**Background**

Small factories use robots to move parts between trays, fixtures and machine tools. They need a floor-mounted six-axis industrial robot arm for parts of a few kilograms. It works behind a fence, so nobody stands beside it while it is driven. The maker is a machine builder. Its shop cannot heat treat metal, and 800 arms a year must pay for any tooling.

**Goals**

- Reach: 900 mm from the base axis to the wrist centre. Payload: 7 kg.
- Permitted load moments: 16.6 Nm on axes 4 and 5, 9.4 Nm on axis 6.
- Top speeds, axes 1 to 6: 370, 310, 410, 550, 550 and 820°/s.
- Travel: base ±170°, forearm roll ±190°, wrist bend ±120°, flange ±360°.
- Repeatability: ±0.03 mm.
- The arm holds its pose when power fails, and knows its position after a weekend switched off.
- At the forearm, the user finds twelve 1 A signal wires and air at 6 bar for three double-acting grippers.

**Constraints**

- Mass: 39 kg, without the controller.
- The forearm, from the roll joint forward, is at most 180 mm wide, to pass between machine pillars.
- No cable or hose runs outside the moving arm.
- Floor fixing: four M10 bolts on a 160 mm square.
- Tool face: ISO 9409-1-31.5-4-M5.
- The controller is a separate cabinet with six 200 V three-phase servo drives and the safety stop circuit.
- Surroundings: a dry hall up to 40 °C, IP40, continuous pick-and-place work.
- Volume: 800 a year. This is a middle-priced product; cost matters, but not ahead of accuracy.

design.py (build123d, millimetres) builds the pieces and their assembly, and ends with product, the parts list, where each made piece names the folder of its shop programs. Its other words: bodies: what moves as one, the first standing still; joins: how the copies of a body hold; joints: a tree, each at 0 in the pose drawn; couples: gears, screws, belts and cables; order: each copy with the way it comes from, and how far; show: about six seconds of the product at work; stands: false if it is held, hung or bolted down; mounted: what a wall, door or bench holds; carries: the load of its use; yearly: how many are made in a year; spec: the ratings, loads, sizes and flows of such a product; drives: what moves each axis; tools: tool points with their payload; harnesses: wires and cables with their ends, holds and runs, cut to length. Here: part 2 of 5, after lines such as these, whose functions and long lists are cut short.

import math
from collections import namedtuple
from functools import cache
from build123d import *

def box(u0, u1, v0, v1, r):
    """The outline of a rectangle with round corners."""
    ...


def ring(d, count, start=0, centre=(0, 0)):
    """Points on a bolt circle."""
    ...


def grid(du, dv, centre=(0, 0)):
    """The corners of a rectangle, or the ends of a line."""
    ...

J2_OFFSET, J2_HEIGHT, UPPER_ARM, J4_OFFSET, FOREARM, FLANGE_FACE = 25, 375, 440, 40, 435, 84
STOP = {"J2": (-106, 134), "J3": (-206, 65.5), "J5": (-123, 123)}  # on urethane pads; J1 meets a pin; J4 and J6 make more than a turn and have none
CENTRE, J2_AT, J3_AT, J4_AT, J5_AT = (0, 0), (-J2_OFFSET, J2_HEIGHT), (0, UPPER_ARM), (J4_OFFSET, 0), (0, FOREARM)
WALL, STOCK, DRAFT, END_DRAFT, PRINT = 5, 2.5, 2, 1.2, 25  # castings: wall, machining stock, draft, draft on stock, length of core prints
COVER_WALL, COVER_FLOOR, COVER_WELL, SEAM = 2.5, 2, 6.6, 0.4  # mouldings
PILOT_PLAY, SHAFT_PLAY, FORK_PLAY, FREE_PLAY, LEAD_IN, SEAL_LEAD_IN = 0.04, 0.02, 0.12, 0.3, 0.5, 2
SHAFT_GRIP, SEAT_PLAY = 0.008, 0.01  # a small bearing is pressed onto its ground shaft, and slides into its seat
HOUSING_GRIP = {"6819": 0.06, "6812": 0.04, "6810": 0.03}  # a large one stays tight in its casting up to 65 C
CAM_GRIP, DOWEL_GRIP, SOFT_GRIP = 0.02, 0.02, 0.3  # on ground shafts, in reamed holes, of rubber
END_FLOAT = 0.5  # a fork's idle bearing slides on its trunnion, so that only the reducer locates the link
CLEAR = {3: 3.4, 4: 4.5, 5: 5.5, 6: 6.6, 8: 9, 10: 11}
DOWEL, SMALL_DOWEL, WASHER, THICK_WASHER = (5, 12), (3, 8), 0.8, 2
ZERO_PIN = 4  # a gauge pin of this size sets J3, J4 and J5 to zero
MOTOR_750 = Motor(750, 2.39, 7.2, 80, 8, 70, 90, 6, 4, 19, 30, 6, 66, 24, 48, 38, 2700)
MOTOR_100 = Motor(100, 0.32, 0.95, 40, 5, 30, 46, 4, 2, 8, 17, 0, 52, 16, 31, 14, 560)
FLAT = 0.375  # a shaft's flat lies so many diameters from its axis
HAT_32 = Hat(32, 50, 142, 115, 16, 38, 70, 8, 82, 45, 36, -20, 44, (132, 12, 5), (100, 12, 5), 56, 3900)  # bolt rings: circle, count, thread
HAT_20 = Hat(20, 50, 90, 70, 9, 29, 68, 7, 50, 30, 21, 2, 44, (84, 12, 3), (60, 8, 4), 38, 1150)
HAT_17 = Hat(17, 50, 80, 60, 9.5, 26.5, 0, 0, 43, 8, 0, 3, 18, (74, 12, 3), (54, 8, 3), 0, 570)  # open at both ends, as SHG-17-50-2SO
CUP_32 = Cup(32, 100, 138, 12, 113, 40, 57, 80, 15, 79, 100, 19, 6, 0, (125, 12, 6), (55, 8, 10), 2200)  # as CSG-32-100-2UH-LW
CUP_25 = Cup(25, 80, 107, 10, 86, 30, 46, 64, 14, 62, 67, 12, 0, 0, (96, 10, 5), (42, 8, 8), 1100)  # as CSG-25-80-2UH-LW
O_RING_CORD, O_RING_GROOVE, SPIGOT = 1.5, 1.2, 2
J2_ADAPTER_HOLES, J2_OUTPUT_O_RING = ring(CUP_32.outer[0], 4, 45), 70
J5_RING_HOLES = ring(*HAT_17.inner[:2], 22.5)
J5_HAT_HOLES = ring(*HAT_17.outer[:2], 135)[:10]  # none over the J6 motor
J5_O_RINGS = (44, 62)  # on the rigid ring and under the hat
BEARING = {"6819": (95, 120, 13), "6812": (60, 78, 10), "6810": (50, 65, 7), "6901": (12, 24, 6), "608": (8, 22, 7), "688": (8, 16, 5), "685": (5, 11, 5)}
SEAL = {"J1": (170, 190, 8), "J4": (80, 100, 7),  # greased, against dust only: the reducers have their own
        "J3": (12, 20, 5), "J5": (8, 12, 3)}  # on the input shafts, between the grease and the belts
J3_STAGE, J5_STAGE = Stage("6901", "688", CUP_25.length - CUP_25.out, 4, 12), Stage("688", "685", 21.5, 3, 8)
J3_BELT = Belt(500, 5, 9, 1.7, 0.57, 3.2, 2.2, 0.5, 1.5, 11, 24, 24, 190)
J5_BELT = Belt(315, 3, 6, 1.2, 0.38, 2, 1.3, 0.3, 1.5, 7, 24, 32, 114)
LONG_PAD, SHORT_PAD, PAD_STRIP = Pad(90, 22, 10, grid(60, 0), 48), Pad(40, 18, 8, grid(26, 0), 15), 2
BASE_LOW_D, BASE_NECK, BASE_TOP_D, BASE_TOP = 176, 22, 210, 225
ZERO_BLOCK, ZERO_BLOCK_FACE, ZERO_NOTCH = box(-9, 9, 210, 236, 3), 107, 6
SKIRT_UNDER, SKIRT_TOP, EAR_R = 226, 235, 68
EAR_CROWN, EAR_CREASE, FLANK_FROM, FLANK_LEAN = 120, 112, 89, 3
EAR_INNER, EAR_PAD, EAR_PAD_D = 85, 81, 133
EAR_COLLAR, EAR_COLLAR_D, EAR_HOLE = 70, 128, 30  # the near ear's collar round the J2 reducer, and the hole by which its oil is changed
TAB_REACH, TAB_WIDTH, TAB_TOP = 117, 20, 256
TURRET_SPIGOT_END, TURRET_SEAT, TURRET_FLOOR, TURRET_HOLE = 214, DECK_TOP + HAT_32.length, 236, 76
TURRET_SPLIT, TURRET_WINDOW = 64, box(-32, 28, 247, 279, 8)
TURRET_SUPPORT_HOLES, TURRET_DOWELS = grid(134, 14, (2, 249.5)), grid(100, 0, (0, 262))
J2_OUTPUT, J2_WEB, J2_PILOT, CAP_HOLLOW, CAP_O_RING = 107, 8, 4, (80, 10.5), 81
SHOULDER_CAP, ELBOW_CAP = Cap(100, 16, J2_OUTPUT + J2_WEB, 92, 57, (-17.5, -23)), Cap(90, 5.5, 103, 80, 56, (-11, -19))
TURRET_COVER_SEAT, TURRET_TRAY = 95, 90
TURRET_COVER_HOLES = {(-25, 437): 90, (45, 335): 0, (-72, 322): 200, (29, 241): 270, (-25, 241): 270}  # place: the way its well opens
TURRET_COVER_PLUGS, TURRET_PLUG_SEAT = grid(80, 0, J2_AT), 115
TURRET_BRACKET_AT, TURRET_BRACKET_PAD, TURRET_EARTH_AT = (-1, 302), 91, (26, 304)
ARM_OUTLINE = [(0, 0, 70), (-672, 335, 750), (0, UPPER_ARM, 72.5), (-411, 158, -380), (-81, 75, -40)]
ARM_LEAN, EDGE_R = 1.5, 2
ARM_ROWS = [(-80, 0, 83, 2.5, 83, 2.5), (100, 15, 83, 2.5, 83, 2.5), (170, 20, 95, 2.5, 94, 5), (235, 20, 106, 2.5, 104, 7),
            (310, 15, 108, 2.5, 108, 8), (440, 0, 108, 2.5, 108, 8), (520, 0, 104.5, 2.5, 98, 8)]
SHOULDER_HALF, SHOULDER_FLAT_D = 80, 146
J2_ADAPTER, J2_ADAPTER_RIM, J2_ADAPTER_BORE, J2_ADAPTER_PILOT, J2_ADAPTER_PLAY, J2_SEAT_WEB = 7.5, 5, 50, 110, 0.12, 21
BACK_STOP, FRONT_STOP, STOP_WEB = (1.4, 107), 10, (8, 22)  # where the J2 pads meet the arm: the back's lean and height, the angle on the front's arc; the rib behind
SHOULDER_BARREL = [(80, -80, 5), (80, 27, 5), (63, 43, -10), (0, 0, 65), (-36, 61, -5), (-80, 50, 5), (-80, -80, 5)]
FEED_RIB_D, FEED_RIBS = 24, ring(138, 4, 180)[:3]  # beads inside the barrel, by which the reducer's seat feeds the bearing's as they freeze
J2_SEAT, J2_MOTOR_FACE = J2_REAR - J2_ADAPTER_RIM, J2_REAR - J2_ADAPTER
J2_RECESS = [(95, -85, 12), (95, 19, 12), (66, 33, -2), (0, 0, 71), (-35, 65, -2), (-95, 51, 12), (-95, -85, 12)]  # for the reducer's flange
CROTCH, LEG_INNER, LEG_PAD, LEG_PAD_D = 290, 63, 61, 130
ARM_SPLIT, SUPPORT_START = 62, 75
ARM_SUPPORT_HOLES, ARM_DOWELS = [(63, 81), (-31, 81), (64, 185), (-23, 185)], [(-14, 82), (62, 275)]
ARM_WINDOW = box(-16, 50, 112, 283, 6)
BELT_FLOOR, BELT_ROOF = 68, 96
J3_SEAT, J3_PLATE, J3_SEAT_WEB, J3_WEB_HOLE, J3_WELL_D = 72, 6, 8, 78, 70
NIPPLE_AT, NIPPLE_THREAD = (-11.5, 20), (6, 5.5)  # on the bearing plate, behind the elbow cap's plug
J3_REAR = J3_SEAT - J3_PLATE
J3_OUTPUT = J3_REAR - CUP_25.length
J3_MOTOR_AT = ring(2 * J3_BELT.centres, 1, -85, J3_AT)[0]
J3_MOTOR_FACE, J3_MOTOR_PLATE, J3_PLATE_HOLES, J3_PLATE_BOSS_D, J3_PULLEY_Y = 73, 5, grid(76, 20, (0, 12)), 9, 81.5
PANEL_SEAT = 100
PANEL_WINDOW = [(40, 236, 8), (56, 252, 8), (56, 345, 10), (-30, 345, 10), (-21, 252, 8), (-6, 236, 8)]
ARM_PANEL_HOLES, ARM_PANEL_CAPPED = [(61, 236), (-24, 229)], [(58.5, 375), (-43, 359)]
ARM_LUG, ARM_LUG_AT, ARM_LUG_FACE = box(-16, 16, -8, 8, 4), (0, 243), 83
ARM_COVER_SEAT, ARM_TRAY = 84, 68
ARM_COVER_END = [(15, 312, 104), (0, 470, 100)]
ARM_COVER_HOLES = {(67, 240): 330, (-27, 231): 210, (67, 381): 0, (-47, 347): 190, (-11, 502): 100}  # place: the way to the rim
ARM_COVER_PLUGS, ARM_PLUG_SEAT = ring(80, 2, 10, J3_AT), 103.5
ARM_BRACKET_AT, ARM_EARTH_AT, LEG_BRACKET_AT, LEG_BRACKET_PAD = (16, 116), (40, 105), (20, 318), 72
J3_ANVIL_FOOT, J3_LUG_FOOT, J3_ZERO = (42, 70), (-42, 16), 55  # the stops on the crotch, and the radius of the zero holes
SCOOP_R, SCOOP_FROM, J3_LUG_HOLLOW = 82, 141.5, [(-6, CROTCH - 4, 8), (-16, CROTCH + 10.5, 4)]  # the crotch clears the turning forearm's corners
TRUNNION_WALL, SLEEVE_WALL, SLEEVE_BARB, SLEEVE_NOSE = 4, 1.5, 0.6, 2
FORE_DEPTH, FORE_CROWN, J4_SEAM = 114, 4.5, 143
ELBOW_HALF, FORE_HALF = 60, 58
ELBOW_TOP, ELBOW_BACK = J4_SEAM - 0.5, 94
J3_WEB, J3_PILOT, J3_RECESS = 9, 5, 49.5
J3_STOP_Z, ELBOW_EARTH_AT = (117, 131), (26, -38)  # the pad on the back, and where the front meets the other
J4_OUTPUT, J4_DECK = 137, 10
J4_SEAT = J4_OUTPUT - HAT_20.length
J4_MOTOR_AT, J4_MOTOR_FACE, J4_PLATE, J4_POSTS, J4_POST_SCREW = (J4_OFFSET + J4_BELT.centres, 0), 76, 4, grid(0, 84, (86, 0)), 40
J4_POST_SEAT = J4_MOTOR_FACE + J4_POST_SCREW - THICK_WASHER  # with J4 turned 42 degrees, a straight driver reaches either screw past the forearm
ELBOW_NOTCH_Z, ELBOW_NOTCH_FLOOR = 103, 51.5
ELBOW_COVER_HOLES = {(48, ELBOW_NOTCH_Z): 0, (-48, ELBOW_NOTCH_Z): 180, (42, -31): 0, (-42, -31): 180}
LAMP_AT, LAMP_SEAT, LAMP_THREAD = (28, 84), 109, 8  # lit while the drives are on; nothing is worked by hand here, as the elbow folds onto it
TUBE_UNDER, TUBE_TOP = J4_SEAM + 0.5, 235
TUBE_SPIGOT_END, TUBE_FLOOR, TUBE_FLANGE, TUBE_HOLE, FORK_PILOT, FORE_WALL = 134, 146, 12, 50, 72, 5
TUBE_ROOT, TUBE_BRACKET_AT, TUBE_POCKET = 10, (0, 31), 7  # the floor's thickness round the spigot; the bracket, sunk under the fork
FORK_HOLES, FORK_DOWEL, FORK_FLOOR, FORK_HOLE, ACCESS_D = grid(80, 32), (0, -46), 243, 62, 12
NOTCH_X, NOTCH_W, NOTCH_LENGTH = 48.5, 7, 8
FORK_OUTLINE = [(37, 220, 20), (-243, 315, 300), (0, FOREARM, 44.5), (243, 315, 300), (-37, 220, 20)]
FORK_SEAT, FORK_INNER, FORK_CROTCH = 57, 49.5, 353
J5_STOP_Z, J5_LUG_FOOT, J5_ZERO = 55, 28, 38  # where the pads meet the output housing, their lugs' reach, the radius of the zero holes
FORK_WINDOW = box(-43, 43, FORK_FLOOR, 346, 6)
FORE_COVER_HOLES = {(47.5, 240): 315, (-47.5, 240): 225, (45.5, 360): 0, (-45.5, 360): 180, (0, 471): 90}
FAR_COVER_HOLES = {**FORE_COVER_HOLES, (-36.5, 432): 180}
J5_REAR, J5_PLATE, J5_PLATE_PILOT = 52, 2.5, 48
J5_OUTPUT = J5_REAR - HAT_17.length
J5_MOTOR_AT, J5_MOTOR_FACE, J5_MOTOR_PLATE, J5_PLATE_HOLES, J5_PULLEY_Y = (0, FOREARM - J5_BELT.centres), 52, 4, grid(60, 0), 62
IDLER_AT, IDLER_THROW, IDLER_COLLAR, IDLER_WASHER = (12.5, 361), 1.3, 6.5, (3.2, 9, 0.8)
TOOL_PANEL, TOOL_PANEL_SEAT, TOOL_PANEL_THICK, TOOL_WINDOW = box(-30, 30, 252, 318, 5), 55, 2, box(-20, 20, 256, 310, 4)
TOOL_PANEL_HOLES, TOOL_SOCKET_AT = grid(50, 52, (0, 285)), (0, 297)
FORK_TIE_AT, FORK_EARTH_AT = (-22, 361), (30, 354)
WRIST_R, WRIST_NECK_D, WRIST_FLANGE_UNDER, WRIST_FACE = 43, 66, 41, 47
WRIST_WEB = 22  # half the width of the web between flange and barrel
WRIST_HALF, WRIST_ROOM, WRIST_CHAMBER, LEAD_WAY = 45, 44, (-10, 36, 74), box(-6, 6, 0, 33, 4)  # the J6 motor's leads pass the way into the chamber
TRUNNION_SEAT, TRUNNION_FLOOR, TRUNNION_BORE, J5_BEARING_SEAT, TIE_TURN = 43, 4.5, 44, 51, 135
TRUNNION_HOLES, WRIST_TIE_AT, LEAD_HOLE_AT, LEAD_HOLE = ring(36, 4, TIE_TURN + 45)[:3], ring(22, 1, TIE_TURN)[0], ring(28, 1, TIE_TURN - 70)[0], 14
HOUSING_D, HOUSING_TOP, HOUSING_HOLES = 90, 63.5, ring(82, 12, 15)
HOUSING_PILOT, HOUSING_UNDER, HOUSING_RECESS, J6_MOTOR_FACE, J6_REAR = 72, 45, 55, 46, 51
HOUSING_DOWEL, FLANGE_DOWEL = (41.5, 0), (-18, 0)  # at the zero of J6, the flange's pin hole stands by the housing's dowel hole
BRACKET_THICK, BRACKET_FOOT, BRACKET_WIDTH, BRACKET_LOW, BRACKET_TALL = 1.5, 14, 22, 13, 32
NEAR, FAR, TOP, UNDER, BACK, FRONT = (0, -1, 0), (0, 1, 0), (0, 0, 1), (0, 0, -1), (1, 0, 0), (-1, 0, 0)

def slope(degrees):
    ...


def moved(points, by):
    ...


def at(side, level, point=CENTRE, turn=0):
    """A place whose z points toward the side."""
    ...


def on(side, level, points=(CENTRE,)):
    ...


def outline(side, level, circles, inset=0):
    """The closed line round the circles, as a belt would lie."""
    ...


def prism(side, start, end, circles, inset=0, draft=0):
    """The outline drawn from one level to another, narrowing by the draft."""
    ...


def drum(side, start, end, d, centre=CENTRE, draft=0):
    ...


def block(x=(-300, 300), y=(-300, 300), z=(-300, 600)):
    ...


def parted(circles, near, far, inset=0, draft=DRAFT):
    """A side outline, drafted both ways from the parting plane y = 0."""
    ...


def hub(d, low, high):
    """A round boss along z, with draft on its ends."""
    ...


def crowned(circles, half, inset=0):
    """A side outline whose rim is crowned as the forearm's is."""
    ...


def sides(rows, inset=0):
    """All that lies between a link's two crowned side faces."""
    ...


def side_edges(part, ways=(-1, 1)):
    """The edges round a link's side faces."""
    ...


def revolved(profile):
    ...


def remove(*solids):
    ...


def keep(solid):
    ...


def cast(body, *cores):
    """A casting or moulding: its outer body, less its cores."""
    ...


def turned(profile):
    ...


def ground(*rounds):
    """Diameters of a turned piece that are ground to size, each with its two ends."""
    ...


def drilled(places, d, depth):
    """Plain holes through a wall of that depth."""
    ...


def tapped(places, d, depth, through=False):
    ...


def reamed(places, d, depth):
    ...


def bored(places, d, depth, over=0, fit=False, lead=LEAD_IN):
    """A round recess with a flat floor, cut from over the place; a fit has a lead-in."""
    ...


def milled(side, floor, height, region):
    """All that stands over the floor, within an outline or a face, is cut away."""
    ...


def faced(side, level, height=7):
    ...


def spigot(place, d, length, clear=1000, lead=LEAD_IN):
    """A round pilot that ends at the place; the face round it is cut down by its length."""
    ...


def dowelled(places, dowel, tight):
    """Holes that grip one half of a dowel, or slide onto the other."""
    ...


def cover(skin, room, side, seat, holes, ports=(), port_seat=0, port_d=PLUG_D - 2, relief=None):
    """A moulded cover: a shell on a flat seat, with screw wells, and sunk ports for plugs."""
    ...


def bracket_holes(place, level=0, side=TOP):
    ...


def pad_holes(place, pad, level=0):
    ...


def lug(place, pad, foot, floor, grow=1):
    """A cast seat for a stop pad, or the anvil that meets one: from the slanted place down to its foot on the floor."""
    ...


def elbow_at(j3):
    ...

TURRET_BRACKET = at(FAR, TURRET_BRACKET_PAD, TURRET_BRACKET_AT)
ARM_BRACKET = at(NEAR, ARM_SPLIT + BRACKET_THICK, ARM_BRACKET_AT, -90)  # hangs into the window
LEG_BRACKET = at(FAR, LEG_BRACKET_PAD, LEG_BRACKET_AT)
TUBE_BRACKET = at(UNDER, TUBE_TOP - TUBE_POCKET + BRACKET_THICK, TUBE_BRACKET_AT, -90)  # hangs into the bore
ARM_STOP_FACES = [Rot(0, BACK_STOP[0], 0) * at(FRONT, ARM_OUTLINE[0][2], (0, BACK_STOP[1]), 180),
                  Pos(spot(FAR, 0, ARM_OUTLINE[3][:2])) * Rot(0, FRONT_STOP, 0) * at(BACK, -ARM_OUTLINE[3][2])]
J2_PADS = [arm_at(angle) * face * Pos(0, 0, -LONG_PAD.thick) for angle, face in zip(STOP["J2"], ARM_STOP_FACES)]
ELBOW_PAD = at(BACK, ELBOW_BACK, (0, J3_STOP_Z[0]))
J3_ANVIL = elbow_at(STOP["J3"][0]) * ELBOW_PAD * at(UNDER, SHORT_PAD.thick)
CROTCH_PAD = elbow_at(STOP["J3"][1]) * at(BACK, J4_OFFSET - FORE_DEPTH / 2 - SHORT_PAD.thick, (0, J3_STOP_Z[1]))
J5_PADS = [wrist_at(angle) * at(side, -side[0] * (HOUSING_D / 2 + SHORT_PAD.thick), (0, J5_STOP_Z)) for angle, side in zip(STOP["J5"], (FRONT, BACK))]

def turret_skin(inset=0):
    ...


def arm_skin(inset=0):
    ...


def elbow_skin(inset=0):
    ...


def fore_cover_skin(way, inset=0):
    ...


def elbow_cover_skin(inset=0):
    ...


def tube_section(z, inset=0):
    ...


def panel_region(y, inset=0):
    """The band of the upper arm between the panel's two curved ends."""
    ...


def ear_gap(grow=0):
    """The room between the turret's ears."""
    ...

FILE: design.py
def make_turret():
    with BuildPart() as body:
        add(turret_skin())
        keep(parted(box(-150, 150, 0, J2_HEIGHT + EAR_R, 5), 130, 130, draft=END_DRAFT))
        skirt = revolved([(0, SKIRT_UNDER - 9), (BASE_TOP_D, SKIRT_UNDER - 9), (BASE_TOP_D, SKIRT_TOP + 3.5, 4), (0, SKIRT_TOP + 3.5)])
        add([skirt & hub(BASE_TOP_D + 2, SKIRT_UNDER - 2, SKIRT_TOP + 9), hub(SEAL["J1"][0] + 2 * STOCK, TURRET_SPIGOT_END - 2, SKIRT_UNDER)])
        remove(prism(FAR, TURRET_SPLIT + STOCK, 140, box(-200, 200, SKIRT_TOP + STOCK, 500, 5), draft=-DRAFT))
        tab = [(2 - TAB_REACH, SKIRT_UNDER, 2), (-70, SKIRT_UNDER, 2), (-79, TAB_TOP - 2, 2), (-BASE_TOP_D / 2, SKIRT_TOP + 4, -3), (2 - TAB_REACH, SKIRT_TOP - 2, 2)]
        add(parted(tab, TAB_WIDTH / 2, TAB_WIDTH / 2))  # meets the J1 stop pin
        add(prism(NEAR, -EAR_INNER + 1, -EAR_INNER - 14, moved(box(-5, 5, EAR_R - 6, EAR_R + 4, 2), J2_AT), draft=DRAFT))  # zero mark
    with BuildPart() as gap:
        add(ear_gap())
        remove(drum(FAR, -EAR_INNER - 1, STOCK - EAR_COLLAR, EAR_COLLAR_D, J2_AT))
        add(drum(NEAR, -EAR_COLLAR + 5, STOCK - J2_OUTPUT + J2_PILOT, CUP_32.nose_d, J2_AT, END_DRAFT))
        add(drum(NEAR, -EAR_INNER, -J2_OUTPUT - J2_WEB - 5, EAR_HOLE, J2_AT))
        add(drum(NEAR, -SHOULDER_CAP.seat - STOCK, -EAR_CROWN - PRINT, CAP_HOLLOW[0] - 2 * STOCK, J2_AT, DRAFT))
        half, width = LONG_PAD.length / 2 + 2, LONG_PAD.width / 2 + 1.5
        for place in J2_PADS:  # slanted seats, open to the outside
            remove(prism(TOP, -8, 0, box(-half, half, -width, width - 4, 3)).moved(place))
            add(prism(TOP, 0, 15, box(-half, half, -width, 50, 3)).moved(place))
    with BuildPart() as core:
        add(turret_skin(WALL))
        keep(block(y=(-150, TURRET_SPLIT - 16), z=(TURRET_FLOOR, J2_HEIGHT - EAR_R + 4)))
        remove(ear_gap(WALL), *(prism(TOP, -9, 15, box(-half - WALL, half + WALL, -width - WALL, 50, 6)).moved(place) for place in J2_PADS))
        add([prism(FAR, 0, TURRET_SPLIT + PRINT, TURRET_WINDOW, -1, 1), drum(TOP, TURRET_SPIGOT_END - PRINT, TURRET_FLOOR + 1, TURRET_HOLE)])
        add(drum(TOP, TURRET_SPIGOT_END - PRINT, TURRET_SEAT - STOCK, HAT_32.d - 2 * STOCK))
    with BuildPart() as turret:
        cast(body.part, gap.part, core.part)
        faced(UNDER, TURRET_SPIGOT_END)
        spigot(at(UNDER, TURRET_SPIGOT_END), SEAL["J1"][0], SKIRT_UNDER - TURRET_SPIGOT_END, lead=SEAL_LEAD_IN)
        milled(UNDER, SKIRT_TOP + 2, SKIRT_TOP + 2 - SKIRT_UNDER, [(-TAB_REACH - k, 0, ZERO_NOTCH / 2) for k in (0, 6)])  # a key joins it to the base's notch at zero
        bored(on(UNDER, TURRET_SPIGOT_END), HAT_32.d, TURRET_SEAT - TURRET_SPIGOT_END, fit=True)
        tapped(on(UNDER, TURRET_SEAT, ring(*HAT_32.outer[:2])), 5, 9.5)
        milled(FAR, TURRET_SPLIT, 45, box(-150, 150, SKIRT_TOP, 305, 12))
        tapped(on(FAR, TURRET_SPLIT, TURRET_SUPPORT_HOLES), 5, 11.5)
        dowelled(on(FAR, TURRET_SPLIT, TURRET_DOWELS), DOWEL, tight=True)
        bored(on(FAR, -EAR_COLLAR, [J2_AT]), EAR_COLLAR_D + 4, 0, over=STOCK)
        bored(on(FAR, -EAR_COLLAR, [J2_AT]), CUP_32.nose_d + 3, J2_OUTPUT - J2_PILOT - EAR_COLLAR)
        bored(on(FAR, J2_PILOT - J2_OUTPUT, [J2_AT]), CUP_32.out_d, J2_PILOT, fit=True)
        cap_seat(SHOULDER_CAP, J2_AT)
        drilled(on(NEAR, -SHOULDER_CAP.seat, ring(*CUP_32.inner[:2], 0, J2_AT)), CLEAR[10], J2_WEB)
        for place in J2_PADS:
            tapped(pad_holes(place, LONG_PAD), 4, 9, through=True)
    return turret.part


def cap_seat(cap, centre):
    bored(on(NEAR, -cap.seat, [centre]), cap.d + SEAM, 0, over=7)
    tapped(on(NEAR, -cap.seat, ring(cap.circle, 4, cap.start, centre)), 3, 6.5)


def trunnion(bearing, face, centre):
    """A hollow journal that ends one bearing's width inside the link's side face."""
    d, _, width = BEARING[bearing]
    bored(on(NEAR, face - width, [centre]), d + 12, 0, over=2 * STOCK)
    spigot(at(NEAR, face - width, centre), d - SHAFT_PLAY, width + END_FLOAT, d + 44)
    bored(on(NEAR, face - width, [centre]), d - 2 * TRUNNION_WALL, width + 14, fit=True)


def make_turret_support():
    d, _, width = BEARING["6819"]
    parting = TURRET_SPLIT - STOCK
    with BuildPart() as tray:
        add(prism(FAR, TURRET_TRAY, 110, [(*J2_AT, EAR_R - 11), (-22, 266, 12), (22, 266, 12)], draft=-5))
        remove(prism(FAR, TURRET_TRAY - 1, 110, moved(box(0, 60, -13, 13, 4), TURRET_BRACKET_AT), draft=5))
    with BuildPart() as body:
        add(turret_skin())
        keep(prism(FAR, parting, TURRET_COVER_SEAT + STOCK, box(-200, 200, SKIRT_TOP - STOCK, J2_HEIGHT + EAR_R - 1.1, 5), draft=DRAFT))
        remove(tray.part, prism(FAR, parting - 1, 110, TURRET_WINDOW, 0.5, -DRAFT))
    with BuildPart() as gap:
        add(ear_gap())
        keep(block(y=(parting, 150)))
        remove(drum(FAR, SHOULDER_HALF - width - STOCK, 100, d + 2 * STOCK, J2_AT), drum(FAR, SHOULDER_HALF - STOCK, 100, d + 8, J2_AT),
               drum(FAR, EAR_PAD + 1, 100, EAR_PAD_D, J2_AT))
        add(drum(FAR, parting, TURRET_TRAY + 15, d - 2 * TRUNNION_WALL - 2 * STOCK, J2_AT, DRAFT))
    with BuildPart() as support:
        cast(body.part, gap.part)
        faced(FAR, TURRET_COVER_SEAT)
        bored(on(FAR, TURRET_TRAY, [J2_AT]), d + 2, 1)
        tapped(on(FAR, TURRET_COVER_SEAT, TURRET_COVER_HOLES), 3, 7)
        milled(FAR, TURRET_BRACKET_PAD, TURRET_COVER_SEAT - TURRET_BRACKET_PAD, moved(box(-8, 18, -20, 20, 7), TURRET_BRACKET_AT))
        tapped(bracket_holes(TURRET_BRACKET), 3, TURRET_BRACKET_PAD - EAR_INNER, through=True)
        tapped(on(FAR, TURRET_COVER_SEAT, [TURRET_EARTH_AT]), 4, 6.5)
        for x, z in TURRET_SUPPORT_HOLES:
            milled(FAR, TURRET_SPLIT + 6, 26, [(x, z, 5.2), (1.4 * x, z, 5.2)])
        faced(NEAR, TURRET_SPLIT)
        milled(NEAR, TURRET_COVER_SEAT + 0.5, 33, box(-120, 120, SKIRT_TOP - 30, SKIRT_TOP + SEAM, 12))
        trunnion("6819", SHOULDER_HALF, J2_AT)
        drilled(on(NEAR, TURRET_SPLIT, TURRET_SUPPORT_HOLES), CLEAR[5], 6)
        dowelled(on(NEAR, TURRET_SPLIT, TURRET_DOWELS), DOWEL, tight=False)
    return support.part


def scoop(grow=0):
    """The room in which the forearm turns with J3 on its forward stop."""
    return drum(TOP, SCOOP_FROM - grow, FOREARM, 2 * (SCOOP_R + grow), J4_AT).moved(elbow_at(STOP["J3"][1]))

def make_upper_arm():
    _, bearing_d, width = BEARING["6819"]
    with BuildPart() as body:
        add(arm_skin())
        remove(prism(FAR, ARM_SPLIT + 1.5, 130, box(-150, 150, SUPPORT_START + 1.5, 600, 5), draft=-DRAFT))
        remove(prism(NEAR, -J2_SEAT - STOCK, -SHOULDER_HALF - 10, J2_RECESS, STOCK, -END_DRAFT))
        add(prism(BACK, ARM_LUG_FACE + 1.5, 70, moved(ARM_LUG, ARM_LUG_AT), draft=-5))
        add(prism(NEAR, -LEG_INNER + 1, -LEG_INNER - 12, box(-70.5, -60, 409, 420, 2), draft=DRAFT))  # zero marks
        add(prism(NEAR, -LEG_INNER + 1, -LEG_INNER - 12, box(64, 74.5, 435, 445, 2), draft=DRAFT))
    with BuildPart() as gap:
        add(parted(box(-100, 105, CROTCH - 1, 540, 10), LEG_INNER, ARM_SPLIT + 10, draft=END_DRAFT))
        remove(drum(FAR, -LEG_INNER - 1, STOCK - LEG_PAD, LEG_PAD_D, J3_AT))
        add(drum(NEAR, -LEG_PAD + 5, 1.5 - J3_SEAT, CUP_25.d - 3, J3_AT, DRAFT))
        remove(lug(CROTCH_PAD, SHORT_PAD, J3_LUG_FOOT, CROTCH - 2), lug(J3_ANVIL, SHORT_PAD, J3_ANVIL_FOOT, CROTCH - 2, grow=-0.5))
        add(scoop() & parted(box(-90, 0, CROTCH - 55, CROTCH + 25, 10), LEG_INNER - 1, LEG_INNER - 1))
    with BuildPart() as core:
        add(arm_skin(WALL - 0.5))
        remove(block(y=(-120, -BELT_ROOF), z=(0, 392)), drum(NEAR, -BELT_ROOF, -120, ELBOW_CAP.d + 8, J3_AT), prism(FAR, SHOULDER_HALF - width - 4, 99, SHOULDER_BARREL),
               *(drum(FAR, way * (face - WALL), way * 99, SHOULDER_FLAT_D + 8) for way, face in ((-1, J2_SEAT), (1, SHOULDER_HALF))))
        remove(block(y=(-BELT_FLOOR, 120), z=(CROTCH - WALL, 600)), block(y=(-BELT_FLOOR, -LEG_INNER), z=(208, 600)),
               block(y=(ARM_SPLIT - WALL, 120), z=(SUPPORT_START - WALL, 600)),
               drum(NEAR, J2_SEAT_WEB - J2_SEAT, -99, CUP_32.d), prism(NEAR, J2_SEAT_WEB - J2_SEAT, -99, SHOULDER_BARREL),
               drum(FAR, -J3_SEAT - J3_SEAT_WEB, 0, CUP_25.d + 2 * WALL, J3_AT),
               *(drum(FAR, ARM_SPLIT - 18, 99, 15, p) for p in ARM_SUPPORT_HOLES + ARM_DOWELS),
               *(drum(NEAR, 12 - PANEL_SEAT, -99, 13, p) for p in ARM_PANEL_HOLES + ARM_PANEL_CAPPED),
               *(drum(NEAR, -LEG_INNER, -J3_MOTOR_FACE - 2, J3_PLATE_BOSS_D, p) for p in moved(J3_PLATE_HOLES, J3_MOTOR_AT)))
        remove(*(drum(FAR, -J2_SEAT, SHOULDER_HALF, FEED_RIB_D, p) for p in FEED_RIBS))
        remove(*(prism(BACK, -99, 99, box(-STOP_WEB[0] / 2, STOP_WEB[0] / 2, -5, STOP_WEB[1], 3)).moved(face) for face in ARM_STOP_FACES))
        add(lug(J3_ANVIL * Pos(0, 0, -WALL), SHORT_PAD, (J3_ANVIL_FOOT[0] + 3, J3_ANVIL_FOOT[1] - WALL), CROTCH - WALL - 1, grow=-WALL))
        remove(scoop(WALL))
        add(prism(FAR, WALL - SHORT_PAD.length / 2, SHORT_PAD.length / 2 - WALL, J3_LUG_HOLLOW))
        add(prism(FAR, -J3_MOTOR_FACE - 5, -50, moved(box(-32, 32, -33, 32.5, 6), J3_MOTOR_AT)))
        add(prism(NEAR, -BELT_ROOF + 12, -108 - PRINT, PANEL_WINDOW, -0.5, 1.5))
        add(prism(FAR, 40, ARM_SPLIT + PRINT, ARM_WINDOW, draft=1.5))
        add(drum(NEAR, J2_SEAT_WEB + 1 - J2_SEAT, -J2_SEAT - PRINT, J2_ADAPTER_PILOT - 4, draft=1))
        add(drum(FAR, 50, SHOULDER_HALF + PRINT, bearing_d - 6, draft=1))
        add(drum(NEAR, 1.5 - J3_SEAT, -BELT_ROOF, J3_WEB_HOLE, J3_AT))
        add(drum(NEAR, -BELT_ROOF + 1, -108 - PRINT, J3_WELL_D - 4, J3_AT, DRAFT))
    with BuildPart() as arm:
        cast(body.part, gap.part, core.part)
        milled(FAR, ARM_SPLIT, 25, box(-120, 120, SUPPORT_START - SEAM, 320, 12))
        bored(on(FAR, SHOULDER_HALF), SHOULDER_FLAT_D, 0, over=4)
        bored(on(FAR, SHOULDER_HALF), bearing_d - HOUSING_GRIP["6819"], width, fit=True)
        tapped(on(FAR, ARM_SPLIT, ARM_SUPPORT_HOLES), 5, 11.5)
        dowelled(on(FAR, ARM_SPLIT, ARM_DOWELS), DOWEL, tight=True)
        tapped(on(FAR, ARM_SPLIT, [ARM_EARTH_AT]), 4, 6, through=True)
        tapped(bracket_holes(ARM_BRACKET, BRACKET_THICK, UNDER), 3, 6, through=True)
        bored(on(FAR, -LEG_PAD, [J3_AT]), LEG_PAD_D + 4, 0, over=STOCK)
        bored(on(FAR, -LEG_PAD, [J3_AT]), CUP_25.d, J3_SEAT - LEG_PAD, fit=True)
        tapped(on(FAR, -J3_SEAT, ring(*CUP_25.outer[:2], 0, J3_AT)), 5, J3_SEAT_WEB, through=True)
        bored(on(NEAR, -SHOULDER_HALF), SHOULDER_FLAT_D, 0, over=4)
        milled(NEAR, -J2_SEAT, SHOULDER_HALF + 4 - J2_SEAT, J2_RECESS)
        bored(on(NEAR, -J2_SEAT), J2_ADAPTER_PILOT, J2_SEAT_WEB + 1, fit=True)
        tapped(on(NEAR, -J2_SEAT, ring(*CUP_32.outer[:2])), 6, 14.5)
        milled(NEAR, 1.5 - SHOULDER_HALF, 5, box(-7, 7, 67, 75.5, 2.5))  # zero mark
        milled(NEAR, -PANEL_SEAT, 9, panel_region(-PANEL_SEAT))
        tapped(on(NEAR, -PANEL_SEAT, ARM_PANEL_HOLES + ARM_PANEL_CAPPED), 3, 7)
        milled(NEAR, -J3_MOTOR_FACE, 3, moved(box(-44.5, 44.5, -5.5, 32, 5), J3_MOTOR_AT))
        tapped(on(NEAR, -J3_MOTOR_FACE, moved(J3_PLATE_HOLES, J3_MOTOR_AT)), 4, J3_MOTOR_FACE - LEG_INNER, through=True)
        cap_seat(ELBOW_CAP, J3_AT)
        bored(on(NEAR, -ELBOW_CAP.seat, [J3_AT]), J3_WELL_D, ELBOW_CAP.seat - BELT_ROOF + 1)
        faced(BACK, ARM_LUG_FACE)
        tapped(on(BACK, ARM_LUG_FACE, grid(18, 0, ARM_LUG_AT)), 4, 7)
        tapped(pad_holes(CROTCH_PAD, SHORT_PAD), 4, 7.5)
    return arm.part


def make_arm_support():
    d, _, width = BEARING["6812"]
    parting = LEG_INNER
    with BuildPart() as tray:
        add(prism(FAR, ARM_TRAY, 99, ARM_OUTLINE, WALL + 2.5, -DRAFT))
        keep(prism(FAR, ARM_TRAY, 99, ARM_COVER_END, 10, -DRAFT))
        remove(*(prism(FAR, ARM_TRAY - 1, 100, [(*p, 6.5), (*ring(40, 1, turn, p)[0], 18)], draft=DRAFT) for p, turn in ARM_COVER_HOLES.items()),
               drum(FAR, ARM_TRAY - 1, 76, 30, moved(ARM_DOWELS, (7, 0))[1], DRAFT),
               prism(FAR, ARM_TRAY - 1, LEG_BRACKET_PAD + 2, moved(box(0, 16, -12, 12, 3), LEG_BRACKET_AT), draft=DRAFT),
               drum(FAR, ARM_TRAY - 1, ARM_TRAY + 2, d + 10, J3_AT, 30))
    with BuildPart() as body:
        add(arm_skin())
        keep(prism(FAR, parting, 130, box(-150, 150, SUPPORT_START, 600, 5), draft=1.5))
        remove(prism(FAR, ARM_COVER_SEAT + STOCK, 130, ARM_COVER_END, STOCK, -DRAFT), tray.part)
        add(drum(NEAR, parting, ELBOW_HALF - width - STOCK, d + 7, J3_AT, DRAFT))
        with BuildPart():  # the pad that lies on the upper arm
            add(prism(NEAR, parting, ARM_SPLIT - STOCK, ARM_OUTLINE, parting * slope(ARM_LEAN) + 0.1, DRAFT))
            keep(prism(NEAR, parting, ARM_SPLIT - STOCK, box(-150, 150, SUPPORT_START, CROTCH, 5), 0.1, DRAFT))
    with BuildPart() as core:
        add(sides(ARM_ROWS, WALL - 1))
        keep(prism(NEAR, 110, parting - 15, box(-14, 54, 94, 200, 8), draft=END_DRAFT))
        add(prism(NEAR, ARM_COVER_SEAT - 5, parting - 15, box(-4, 40, 180, 268, 8), draft=END_DRAFT))
    with BuildPart() as support:
        cast(body.part, core.part, parted([(*J3_AT, d / 2 - TRUNNION_WALL - 2)], 30, 30).moved(Pos(0, parting, 0)))
        milled(FAR, ARM_COVER_SEAT, 25, ARM_COVER_END)
        bored(on(FAR, ARM_TRAY + 1, [J3_AT]), d + 2, 0, over=2)
        milled(FAR, LEG_BRACKET_PAD, 3, moved(box(-8, 24, -20, 20, 11), LEG_BRACKET_AT))
        tapped(on(FAR, ARM_COVER_SEAT, ARM_COVER_HOLES), 3, 7)
        tapped(bracket_holes(LEG_BRACKET), 3, 5.5)
        bored(on(FAR, ARM_SPLIT + 10, ARM_SUPPORT_HOLES), 9.5, 0, over=26)
        trunnion("6812", ELBOW_HALF, J3_AT)
        milled(NEAR, ARM_SPLIT, 18, box(-150, 150, 0, CROTCH + 20, 20))
        *centre, back = ARM_OUTLINE[1]
        milled(NEAR, parting + 1, 2, [(*ring(2 * back + 19, 1, turn, centre)[0], 11) for turn in (-6, -3)])  # takes the gate off
        drilled(on(NEAR, ARM_SPLIT, ARM_SUPPORT_HOLES), CLEAR[5], 10)
        dowelled(on(NEAR, ARM_SPLIT, ARM_DOWELS), DOWEL, tight=False)
        reamed(on(NEAR, parting, [(0, UPPER_ARM + J3_ZERO)]), ZERO_PIN, ARM_TRAY - parting + 1)
    return support.part


def j4_zero(side, level, centre=CENTRE):
    """Half of the groove across the seam in which the gauge pin lies."""
    milled(side, level - 6 * sum(side), 6, moved([(-FORE_DEPTH / 2 - k, 0, ZERO_PIN / 2) for k in (0, 4)], centre))


def make_elbow_housing():
    _, bearing_d, width = BEARING["6812"]
    plate_top = J4_MOTOR_FACE + J4_PLATE
    with BuildPart() as body:
        add(elbow_skin())
        keep(parted(box(-99, ELBOW_BACK + STOCK + 0.5, -99, ELBOW_TOP + STOCK + 0.5, 2), 70, 70, draft=END_DRAFT))
        add([drum(FAR, 0, way * (ELBOW_HALF + 2), LEG_PAD_D + 3, draft=1.5) for way in (-1, 1)])
    with BuildPart() as core:
        add(elbow_skin(WALL - 0.5))
        keep(block(x=(-99, ELBOW_BACK - 8), z=(-99, J4_SEAT - J4_DECK)))
        add(drum(FAR, 0, ELBOW_HALF - WALL + 1, LEG_PAD_D - 2 * WALL - 1))
        remove(drum(NEAR, J3_WEB - J3_OUTPUT + 2, -70, CUP_25.nose_d + 11, draft=-DRAFT), drum(NEAR, WALL + 1 - J3_RECESS, -70, CUP_25.d + 14, draft=-DRAFT),
               drum(FAR, ELBOW_HALF - width - 4, 70, bearing_d + 2 * WALL - 1, draft=-5), drum(FAR, ELBOW_HALF - 10, 70, 12, (J3_ZERO, 0), -5),
               *(prism(TOP, plate_top - 2, 120, box(77, 99, *sorted((way * 30, way * 70)), 6)) for way in (-1, 1)))
        add([drum(NEAR, -ELBOW_HALF, -J3_OUTPUT - J3_PILOT - STOCK, CUP_25.nose_d - 1, draft=1), drum(NEAR, -J3_RECESS - STOCK, -ELBOW_HALF - PRINT, CUP_25.d, draft=1)])
        add(drum(NEAR, 0, -ELBOW_HALF, 24))
        add(drum(FAR, 30, ELBOW_HALF + PRINT, bearing_d - 5, draft=1))
        add([drum(TOP, 90, 120, HAT_20.cover_d - 2 * STOCK, J4_AT), drum(TOP, J4_SEAT + STOCK, ELBOW_TOP + PRINT, SEAL["J4"][1] - 6, J4_AT)])
        add(prism(BACK, 60, ELBOW_BACK + PRINT, box(-30, 30, -27, 94, 14)))
    with BuildPart() as housing:
        cast(body.part, core.part)
        faced(FAR, ELBOW_HALF)
        bored(on(FAR, ELBOW_HALF), bearing_d - HOUSING_GRIP["6812"], width, fit=True)
        bored(on(FAR, J3_WEB - J3_OUTPUT), CUP_25.inner[0] + 16, 0, over=3)
        reamed(on(FAR, ELBOW_HALF, [(J3_ZERO, 0)]), ZERO_PIN, 5)
        for side in (FAR, NEAR):  # the wells of the cover's upper screws run on into the housing
            milled(side, side[1] * ELBOW_NOTCH_FLOOR, 6, [(ELBOW_BACK + x, ELBOW_NOTCH_Z, NOTCH_W / 2) for x in (-1, 6)])
        faced(NEAR, -ELBOW_HALF)
        bored(on(NEAR, -ELBOW_HALF), CUP_25.d + 4, ELBOW_HALF - J3_RECESS)
        bored(on(NEAR, -J3_RECESS), CUP_25.nose_d + 3, J3_RECESS - J3_OUTPUT - J3_PILOT)
        bored(on(NEAR, -J3_OUTPUT - J3_PILOT), CUP_25.out_d, J3_PILOT, fit=True)
        drilled(on(NEAR, -J3_OUTPUT, ring(*CUP_25.inner[:2])), CLEAR[8], J3_WEB)
        faced(BACK, ELBOW_BACK)
        for window in (box(-45.5, 45.5, -22, plate_top - 5, 7), box(-49.5, 49.5, plate_top - 14, plate_top, 3), box(-32, 32, -32, 0, 7)):
            milled(BACK, ELBOW_BACK - 20, 20, window)
        milled(BACK, ELBOW_BACK - 9, 9, box(-28, 28, 60, J4_SEAT - J4_DECK, 6))
        tapped(on(BACK, ELBOW_BACK, ELBOW_COVER_HOLES), 3, 7)
        tapped(on(BACK, ELBOW_BACK, [ELBOW_EARTH_AT]) + pad_holes(ELBOW_PAD, SHORT_PAD), 4, 10, through=True)
        faced(TOP, ELBOW_TOP)
        bored(on(TOP, ELBOW_TOP, [J4_AT]), SEAL["J4"][1], SEAL["J4"][2], fit=True)
        bored(on(TOP, ELBOW_TOP - SEAL["J4"][2], [J4_AT]), SEAL["J4"][1] - 1, ELBOW_TOP - SEAL["J4"][2] - J4_SEAT)
        bored(on(TOP, J4_SEAT, [J4_AT]), HAT_20.cover_d, J4_DECK + 1, fit=True)
        tapped(on(TOP, J4_SEAT, ring(*HAT_20.outer[:2], 0, J4_AT)), 3, J4_DECK, through=True)
        j4_zero(TOP, ELBOW_TOP, J4_AT)
        bored(on(TOP, ELBOW_TOP, J4_POSTS), 11, ELBOW_TOP - J4_POST_SEAT)
        drilled(on(TOP, J4_POST_SEAT, J4_POSTS), 6, J4_POST_SEAT - plate_top + 1)  # wide, to set the belt
    return housing.part


def make_forearm_tube():
    with BuildPart() as body:
        extrude(tube_section(TUBE_UNDER - 5), TUBE_TOP - TUBE_UNDER + 10, dir=TOP)
        keep(parted(box(-70, 70, TUBE_UNDER - 3, TUBE_TOP + 3, 3), 70, 70, draft=END_DRAFT))
        add(hub(SEAL["J4"][0] + 4, TUBE_SPIGOT_END - 2, TUBE_UNDER))
    with BuildPart() as core:
        extrude(tube_section(TUBE_UNDER + TUBE_ROOT, FORE_WALL), TUBE_TOP - TUBE_FLANGE - TUBE_UNDER - TUBE_ROOT, dir=TOP)
        fillet(core.edges().filter_by(Axis.Z, reverse=True), 2.5)
        add([drum(TOP, TUBE_SPIGOT_END - PRINT, 200, TUBE_HOLE), drum(TOP, TUBE_FLOOR + STOCK, 200, HAT_20.ring_d), drum(TOP, 200, TUBE_TOP + PRINT, FORK_PILOT - 4)])
    with BuildPart() as tube:
        cast(body.part, core.part)
        faced(TOP, TUBE_TOP)
        bored(on(TOP, TUBE_TOP), FORK_PILOT, TUBE_FLANGE + 1, fit=True)
        bored(on(TOP, TUBE_FLOOR, ring(*HAT_20.inner[:2])), 8.5, 0, over=4)
        tapped(on(TOP, TUBE_TOP, FORK_HOLES), 6, TUBE_FLANGE, through=True)
        dowelled(on(TOP, TUBE_TOP, [FORK_DOWEL]), DOWEL, tight=True)
        milled(TOP, TUBE_TOP - TUBE_POCKET, TUBE_POCKET, moved(box(-13, 13, -6, BRACKET_FOOT + 2, 5), TUBE_BRACKET_AT))
        tapped(bracket_holes(TUBE_BRACKET, BRACKET_THICK, UNDER), 3, TUBE_FLANGE - TUBE_POCKET, through=True)
        faced(UNDER, TUBE_SPIGOT_END)
        spigot(at(UNDER, TUBE_SPIGOT_END), SEAL["J4"][0], TUBE_UNDER - TUBE_SPIGOT_END, lead=SEAL_LEAD_IN)
        j4_zero(UNDER, TUBE_UNDER)
        bored(on(UNDER, TUBE_SPIGOT_END), HAT_20.ring_d, J4_OUTPUT - TUBE_SPIGOT_END, fit=True)
        drilled(on(UNDER, J4_OUTPUT, ring(*HAT_20.inner[:2])), CLEAR[4], TUBE_FLOOR - J4_OUTPUT)
        for x, z in grid(2 * NOTCH_X, TUBE_TOP - TUBE_UNDER, (0, (TUBE_TOP + TUBE_UNDER) / 2)):
            milled(NEAR, 2 - FORE_HALF, 3, [(x, z + way * (NOTCH_LENGTH - NOTCH_W / 2), NOTCH_W / 2) for way in (-1, 1)])
    return tube.part


def make_forearm_fork():
    bearing_d = BEARING["6810"][1]
    with BuildPart() as body:
        add(crowned(FORK_OUTLINE, FORK_SEAT + 2))
        keep(parted(box(-70, 70, TUBE_TOP - 3, 500, 3), 70, 70, draft=END_DRAFT))
        add(hub(FORK_PILOT + 4, TUBE_TOP - 5, TUBE_TOP + 5))
    with BuildPart() as gap:
        add(parted(box(-80, 80, FORK_CROTCH + 1, 505, 8), FORK_INNER, FORK_INNER, draft=END_DRAFT))
        fillet(side_edges(gap.part), 3)
        add([drum(FAR, 0, way * (FORK_SEAT + 15), d - 4, J5_AT, 1) for way, d in ((-1, J5_PLATE_PILOT + 2), (1, bearing_d - 2))])
        remove(*(lug(place, SHORT_PAD, (way, way * J5_LUG_FOOT), FORK_CROTCH) for place, way in zip(J5_PADS, (1, -1))))
    with BuildPart() as core:
        add(crowned(FORK_OUTLINE, FORK_SEAT - WALL, WALL + 0.5))
        keep(block(z=(FORK_FLOOR + 2, FORK_CROTCH - WALL)))
        remove(block(y=(-60, 7 - J5_MOTOR_FACE), z=(J5_MOTOR_AT[1] - 30, 400)))
        add(prism(FAR, 40, FORK_SEAT + PRINT, FORK_WINDOW, 2.5, 1.5))
        add(prism(NEAR, -30, -FORK_SEAT - PRINT, moved(box(-22, 22, -24, 24, 5), J5_MOTOR_AT), -0.5, 1.5))
        add(drum(TOP, TUBE_TOP - PRINT, FORK_FLOOR + 5, FORK_HOLE))
    with BuildPart() as fork:
        cast(body.part, gap.part, core.part)
        faced(FAR, FORK_SEAT)
        milled(FAR, FORK_SEAT - WALL - 1, WALL + 1, FORK_WINDOW)
        bored(on(FAR, FORK_SEAT, [J5_AT]), bearing_d - HOUSING_GRIP["6810"], FORK_SEAT - J5_BEARING_SEAT, fit=True)
        bored(on(FAR, J5_BEARING_SEAT, [J5_AT]), bearing_d - 3, J5_BEARING_SEAT - FORK_INNER + 1)
        bored(on(FAR, -FORK_INNER, [J5_AT]), HAT_17.ring_d, J5_REAR - FORK_INNER, fit=True, lead=0)  # in line, through the bearing's seat; ring and plate carry the lead-ins
        bored(on(FAR, -J5_REAR, [J5_AT]), J5_PLATE_PILOT, FORK_SEAT - J5_REAR + 3, fit=True, lead=0)
        reamed(on(FAR, FORK_SEAT, [(0, FOREARM - J5_ZERO)]), ZERO_PIN, FORK_SEAT - FORK_INNER + 1)
        tapped(on(FAR, FORK_SEAT, [*FAR_COVER_HOLES, FORK_TIE_AT]), 3, 10)
        tapped(on(FAR, FORK_SEAT, [FORK_EARTH_AT]), 4, 6.5)
        faced(NEAR, -FORK_SEAT)
        drilled(on(NEAR, -FORK_SEAT, moved(J5_RING_HOLES, J5_AT)), CLEAR[3], FORK_SEAT - J5_REAR)
        milled(NEAR, -J5_MOTOR_FACE, FORK_SEAT - J5_MOTOR_FACE, moved(box(-38, 38, -25, 25, 6), J5_MOTOR_AT))
        tapped(on(NEAR, -J5_MOTOR_FACE, moved(J5_PLATE_HOLES, J5_MOTOR_AT)), 4, 7, through=True)
        tapped(on(NEAR, -FORK_SEAT, [*FORE_COVER_HOLES, (IDLER_AT[0], IDLER_AT[1] + IDLER_THROW)]), 3, 10)
        faced(UNDER, TUBE_TOP - 3)
        spigot(at(UNDER, TUBE_TOP - 3), FORK_PILOT - FORK_PLAY, 3)
        drilled(on(UNDER, TUBE_TOP, FORK_HOLES), CLEAR[6], FORK_FLOOR + 2 - TUBE_TOP)
        dowelled(on(UNDER, TUBE_TOP, [FORK_DOWEL]), DOWEL, tight=False)
        bored(on(TOP, FORK_CROTCH, FORK_HOLES), ACCESS_D + 4, 0, over=2)
        bored(on(TOP, FORK_FLOOR, FORK_HOLES), ACCESS_D, 0, over=FORK_CROTCH - FORK_FLOOR)
        milled(BACK, TOOL_PANEL_SEAT, 3, Face(outline(BACK, TOOL_PANEL_SEAT, TOOL_PANEL, -SEAM)))
        milled(BACK, TOOL_PANEL_SEAT - 7, 7, TOOL_WINDOW)
        tapped(on(BACK, TOOL_PANEL_SEAT, TOOL_PANEL_HOLES), 3, 6, through=True)
        for place in J5_PADS:
            tapped(pad_holes(place, SHORT_PAD), 4, 7.5)
    return fork.part


def make_wrist_body():
    _, pilot_d, pilot_width = BEARING[J5_STAGE.pilot]
    boss, brake_end = J5_REAR - J5_STAGE.span, J6_MOTOR_FACE - MOTOR_100.stator - MOTOR_100.brake
    with BuildPart() as body:
        with BuildSketch(Plane.XZ) as neck:
            Polygon((0, 10), (WRIST_NECK_D / 2, 10), (WRIST_NECK_D / 2, WRIST_FLANGE_UNDER - 3), (WRIST_NECK_D / 2 + 4, WRIST_FLANGE_UNDER + 1), (0, WRIST_FLANGE_UNDER + 1), align=None)
            fillet(neck.vertices().sort_by_distance((WRIST_NECK_D / 2, WRIST_FLANGE_UNDER - 3, 0))[0], 4)
        revolve(axis=Axis.Z)
        add(hub(HOUSING_D, WRIST_FLANGE_UNDER, WRIST_FACE + 2))
        add(drum(TOP, 0, WRIST_FACE, HOUSING_D) & parted(box(-WRIST_WEB, WRIST_WEB, 25, WRIST_FACE - 1, 2), 50, 50))
        add([drum(FAR, 0, way * (WRIST_HALF + 2), 2 * WRIST_R, draft=END_DRAFT) for way in (-1, 1)])
        remove(drum(NEAR, -WRIST_HALF - 3, -boss - 2, HAT_17.d - 4, draft=DRAFT))
    with BuildPart() as core:
        add(prism(TOP, brake_end - 2, WRIST_FACE + PRINT, box(-WRIST_ROOM / 2, WRIST_ROOM / 2, -WRIST_ROOM / 2, WRIST_ROOM / 2, 5)))
        floor = brake_end - MOTOR_100.cap - 1.5
        add(revolved([(0, floor), (MOTOR_100.cap_d + 3, floor, 3), (MOTOR_100.cap_d + 3, 0), (0, 0)]))
        add([drum(FAR, *WRIST_CHAMBER), prism(TOP, 0, WRIST_FACE + PRINT, LEAD_WAY)])
    with BuildPart() as wrist:
        cast(body.part, core.part)
        faced(FAR, WRIST_HALF)
        bored(on(FAR, WRIST_HALF), BEARING["6810"][0], WRIST_HALF - TRUNNION_SEAT, fit=True)
        drilled(on(FAR, TRUNNION_SEAT, [LEAD_HOLE_AT]), LEAD_HOLE + 2, TRUNNION_SEAT - WRIST_CHAMBER[1])
        tapped(on(FAR, TRUNNION_SEAT, TRUNNION_HOLES), 3, TRUNNION_SEAT - WRIST_CHAMBER[1], through=True)
        reamed(on(FAR, WRIST_HALF, [(0, -J5_ZERO)]), ZERO_PIN, 5)
        faced(NEAR, -WRIST_HALF)
        bored(on(NEAR, -WRIST_HALF), HAT_17.d, WRIST_HALF - boss, fit=True)
        spigot(at(NEAR, -boss), pilot_d + 7, boss - J5_OUTPUT, HAT_17.d)
        bored(on(NEAR, -boss), pilot_d + SEAT_PLAY, pilot_width + FREE_PLAY, fit=True)
        bored(on(NEAR, pilot_width + FREE_PLAY - boss), pilot_d - 2, 0.5)
        tapped(on(NEAR, -J5_OUTPUT, J5_HAT_HOLES), 3, 6.5)
        faced(TOP, WRIST_FACE)
        bored(on(TOP, WRIST_FACE), HOUSING_PILOT, WRIST_FACE - HOUSING_UNDER + 0.2, fit=True)
        tapped(on(TOP, WRIST_FACE, [p for p in HOUSING_HOLES if p[1] < WRIST_CHAMBER[1]]), 3, 9.5, through=True)
        tapped(on(TOP, WRIST_FACE, [p for p in HOUSING_HOLES if p[1] > WRIST_CHAMBER[1]]), 3, 7)
        dowelled(on(TOP, WRIST_FACE, [HOUSING_DOWEL]), SMALL_DOWEL, tight=True)
    return wrist.part

# ================================================================ moulded covers
def make_turret_cover():
    rim = box(-150, 150, SKIRT_TOP + SEAM, J2_HEIGHT + EAR_R - 1.8, 8)
    skin, room = (turret_skin(inset) & prism(FAR, TURRET_COVER_SEAT, 130, rim, inset, 1) for inset in (0, COVER_WALL))
    with BuildPart() as shell:
        cover(skin, room, FAR, TURRET_COVER_SEAT, TURRET_COVER_HOLES, TURRET_COVER_PLUGS, TURRET_PLUG_SEAT)
    return shell.part


def make_arm_cover():
    skin, room = (arm_skin(inset) & prism(FAR, ARM_COVER_SEAT, 130, ARM_COVER_END, SEAM + inset, 1) for inset in (0, COVER_WALL))
    with BuildPart() as shell:
        cover(skin, room, FAR, ARM_COVER_SEAT, list(ARM_COVER_HOLES), ARM_COVER_PLUGS, ARM_PLUG_SEAT)
    return shell.part


def make_arm_panel():
    band = lambda inset: Solid.make_loft([panel_region(-PANEL_SEAT - rise, SEAM + inset + rise * slope(DRAFT)).outer_wire() for rise in (0, 15)], ruled=True)
    skin, room = (arm_skin(inset) & band(inset) for inset in (0, COVER_WALL))
    with BuildPart() as shell:
        cover(skin, room, NEAR, -PANEL_SEAT, ARM_PANEL_HOLES + ARM_PANEL_CAPPED)
    return shell.part


def pad_well(grow=0):
    """The elbow cover's opening round the stop pad; its lower side slopes away from the anvil's path."""
    low, high = (J3_STOP_Z[0] + way * (SHORT_PAD.width / 2 + 1.5 + grow) for way in (-1, 1))
    half = SHORT_PAD.length / 2 + 2 + grow
    rows = ((-1, 0, 0), (7 - grow / 2, 0.3, 0.3), (22, 0.8, 15 + grow / 2))  # height, draft, slope
    return Solid.make_loft([outline(BACK, ELBOW_BACK + x, box(-half - a, half + a, low - b, high + a, 3 + grow)) for x, a, b in rows], ruled=True)


def make_elbow_cover():
    skin, room = (elbow_cover_skin(inset) - pad_well(inset) for inset in (0, COVER_WALL))
    with BuildPart() as shell:
        cover(skin, room, BACK, ELBOW_BACK, ELBOW_COVER_HOLES, [LAMP_AT], LAMP_SEAT, LAMP_THREAD)
    return shell.part


def make_belt_cover():
    with BuildPart() as shell:
        cover(fore_cover_skin(-1), fore_cover_skin(-1, COVER_WALL), NEAR, -FORK_SEAT, FORE_COVER_HOLES)
    return shell.part


def make_cable_cover():
    _, d, width = BEARING["6810"]
    over_bearing = drum(FAR, FORK_SEAT, J5_BEARING_SEAT + width + FREE_PLAY, d + 2 * FREE_PLAY, J5_AT, DRAFT)
    with BuildPart() as shell:
        cover(fore_cover_skin(1), fore_cover_skin(1, COVER_WALL), FAR, FORK_SEAT, FAR_COVER_HOLES, relief=over_bearing)
    return shell.part


# ================================================================ turned pieces
def joint_cap(cap, hollow=None):
    with BuildPart() as lid:
        turned([(0, 0), (cap.d, 0, LEAD_IN), (cap.d, cap.thick - 2), (cap.d - 6, cap.thick), (0, cap.thick)])
        bored(on(TOP, cap.thick, ring(cap.circle, 4, cap.start)), 6.2, 3.2)
        drilled(on(TOP, cap.thick - 3.2, ring(cap.circle, 4, cap.start)), CLEAR[3], cap.thick - 3.2)
        tapped(on(TOP, cap.thick, [cap.plug]), 8, cap.thick, through=True)
        if hollow:  # it covers the output screws, and holds the reducer's oil
            bored(on(UNDER, 0), *hollow)
            bored(on(UNDER, 0), CAP_O_RING + 2 * O_RING_CORD, O_RING_GROOVE)
    return lid.part


def make_shoulder_cap():
    return joint_cap(SHOULDER_CAP, CAP_HOLLOW)


def make_elbow_cap():
    return joint_cap(ELBOW_CAP)


def reducer_plate(cup, thick):
    """The outside of a plate that closes a cup reducer; the spigot centres it and carries the O-ring."""
    d, pilot = cup.d - FREE_PLAY, cup.spigot - PILOT_PLAY
    return [(d, -thick, LEAD_IN), (d, 0, 0.3), (pilot, 0), (pilot, SPIGOT, 0.3)]


def motor_seat(motor, face):
    """The mouth of the bore for a motor's pilot, with the groove for its O-ring."""
    return [(motor.pilot, face + O_RING_GROOVE, 0.2), (motor.pilot + 4, face + O_RING_GROOVE), (motor.pilot + 4, face)]


def make_motor_adapter():
    """It centres the J2 motor and reducer in the upper arm; the reducer's screws pass through its rim."""
    pilot = J2_ADAPTER_PILOT - J2_ADAPTER_PLAY
    with BuildPart() as adapter:
        turned([(pilot, -J2_ADAPTER, LEAD_IN), (pilot, -J2_ADAPTER_RIM), *reducer_plate(CUP_32, J2_ADAPTER_RIM),
                (J2_ADAPTER_BORE, SPIGOT, 0.3), (J2_ADAPTER_BORE, 3 - J2_ADAPTER), (MOTOR_750.pilot, 3 - J2_ADAPTER), *motor_seat(MOTOR_750, -J2_ADAPTER)])
        drilled(on(UNDER, -J2_ADAPTER_RIM, ring(*CUP_32.outer[:2])), CLEAR[6], J2_ADAPTER_RIM)
        bored(on(UNDER, -J2_ADAPTER_RIM, J2_ADAPTER_HOLES), 6.2, 3.2)
        drilled(on(UNDER, 3.2 - J2_ADAPTER_RIM, J2_ADAPTER_HOLES), CLEAR[3], J2_ADAPTER_RIM - 3.2)
        tapped(on(UNDER, -J2_ADAPTER, motor_holes(MOTOR_750)), 6, J2_ADAPTER + SPIGOT, through=True)
    return adapter.part


def bearing_hub(stage, seal):
    """The middle of a bearing plate: the bearing slides in from the reducer's side up to a shoulder, and the seal is pressed in from the other."""
    (_, d, width), (_, seal_d, seal_width) = BEARING[stage.main], SEAL[seal]
    end = -width - 1 - seal_width
    return [(d + SEAT_PLAY, -width), (seal_d, -width), (seal_d, end, 0.3), (d + 8, end, 0.3)]


def make_elbow_bearing_plate():
    d = BEARING[J3_STAGE.main][1]
    with BuildPart() as plate:
        turned([*bearing_hub(J3_STAGE, "J3"), (d + 8, -J3_PLATE), *reducer_plate(CUP_25, J3_PLATE), (d + SEAT_PLAY, SPIGOT, LEAD_IN)])
        drilled(on(UNDER, -J3_PLATE, ring(*CUP_25.outer[:2])), CLEAR[5], J3_PLATE)
        tapped(on(UNDER, -J3_PLATE, [NIPPLE_AT]), NIPPLE_THREAD[0], J3_PLATE + SPIGOT, through=True)
    return plate.part


def make_wrist_bearing_plate():
    """Its nose passes through the fork's leg, and presses an O-ring onto the rigid ring."""
    d, pilot, face, nose = BEARING[J5_STAGE.main][1], J5_PLATE_PILOT - PILOT_PLAY, J5_REAR - FORK_SEAT, -0.2
    with BuildPart() as plate:
        turned([*bearing_hub(J5_STAGE, "J5"), (d + 8, face - J5_PLATE), (HAT_17.ring_d, face - J5_PLATE, 0.2), (HAT_17.ring_d, face, 0.2), (pilot, face),
                (pilot, -O_RING_GROOVE, 0.3), (J5_O_RINGS[0], -O_RING_GROOVE), (J5_O_RINGS[0], nose), (d + SEAT_PLAY, nose, 0.3)])
        drilled(on(UNDER, face - J5_PLATE, J5_RING_HOLES), CLEAR[3], J5_PLATE)
    return plate.part


def key_outline(stage, centre=0, inset=0):
    return [(0, centre + way * (stage.key_length - stage.key) / 2, stage.key / 2 - inset) for way in (-1, 1)]


def input_shaft(stage, belt, pulley_from):
    """Its two bearings stand against shoulders that face apart, so that it is held both ways."""
    d, _, width = BEARING[stage.main]
    small, _, tip_length = BEARING[stage.pilot]
    slip, seat, cam, tip, step = d - SHAFT_PLAY, d + SHAFT_GRIP, d + CAM_GRIP, small + SHAFT_GRIP, stage.span
    middle, end = -pulley_from - (belt.flange + belt.face) / 2, -pulley_from - belt.flange - belt.face - 1.5
    with BuildPart() as shaft:
        turned([(0, end), (slip, end, LEAD_IN), (slip, -width - 1), (seat, -width), (seat, 0), (d + 2.5, 0), (d + 2.5, 3), (cam, 3), (cam, step - 0.5, 0.3),
                (small + 1.5, step - 0.5), (small + 1.5, step), (tip, step), (tip, step + tip_length, LEAD_IN), (0, step + tip_length)])
        milled(BACK, d * FLAT, 2, box(-30, 30, 3, step + 20, 5.5))  # the flat for the cam
        milled(BACK, key_top(d, stage.key) - stage.key, stage.key, key_outline(stage, middle))
        ground((slip, end, -width - 1), (seat, -width - 1, 0), (cam, 3, step - 0.5), (tip, step, step + tip_length))
    return shaft.part


def make_elbow_input_shaft():
    return input_shaft(J3_STAGE, J3_BELT, J3_PULLEY_Y - J3_REAR)


def make_wrist_input_shaft():
    return input_shaft(J5_STAGE, J5_BELT, J5_PULLEY_Y - J5_REAR)


def hollow_shaft(hat, d, bore, length, flange):
    """It turns with the output, and keeps the harness off the fast input."""
    pilot = hat.shaft + 0.2 - PILOT_PLAY
    with BuildPart() as shaft:
        turned([(bore, -3, 1), (flange, -3, LEAD_IN), (flange, 0), (pilot, 0), (pilot, 1.5, 0.3), (d, 1.5), (d, length, 0.3), (bore, length, 0.8)])
        drilled(on(UNDER, -3, ring(hat.liner, 4, 45)), CLEAR[3], 3)
    return shaft.part
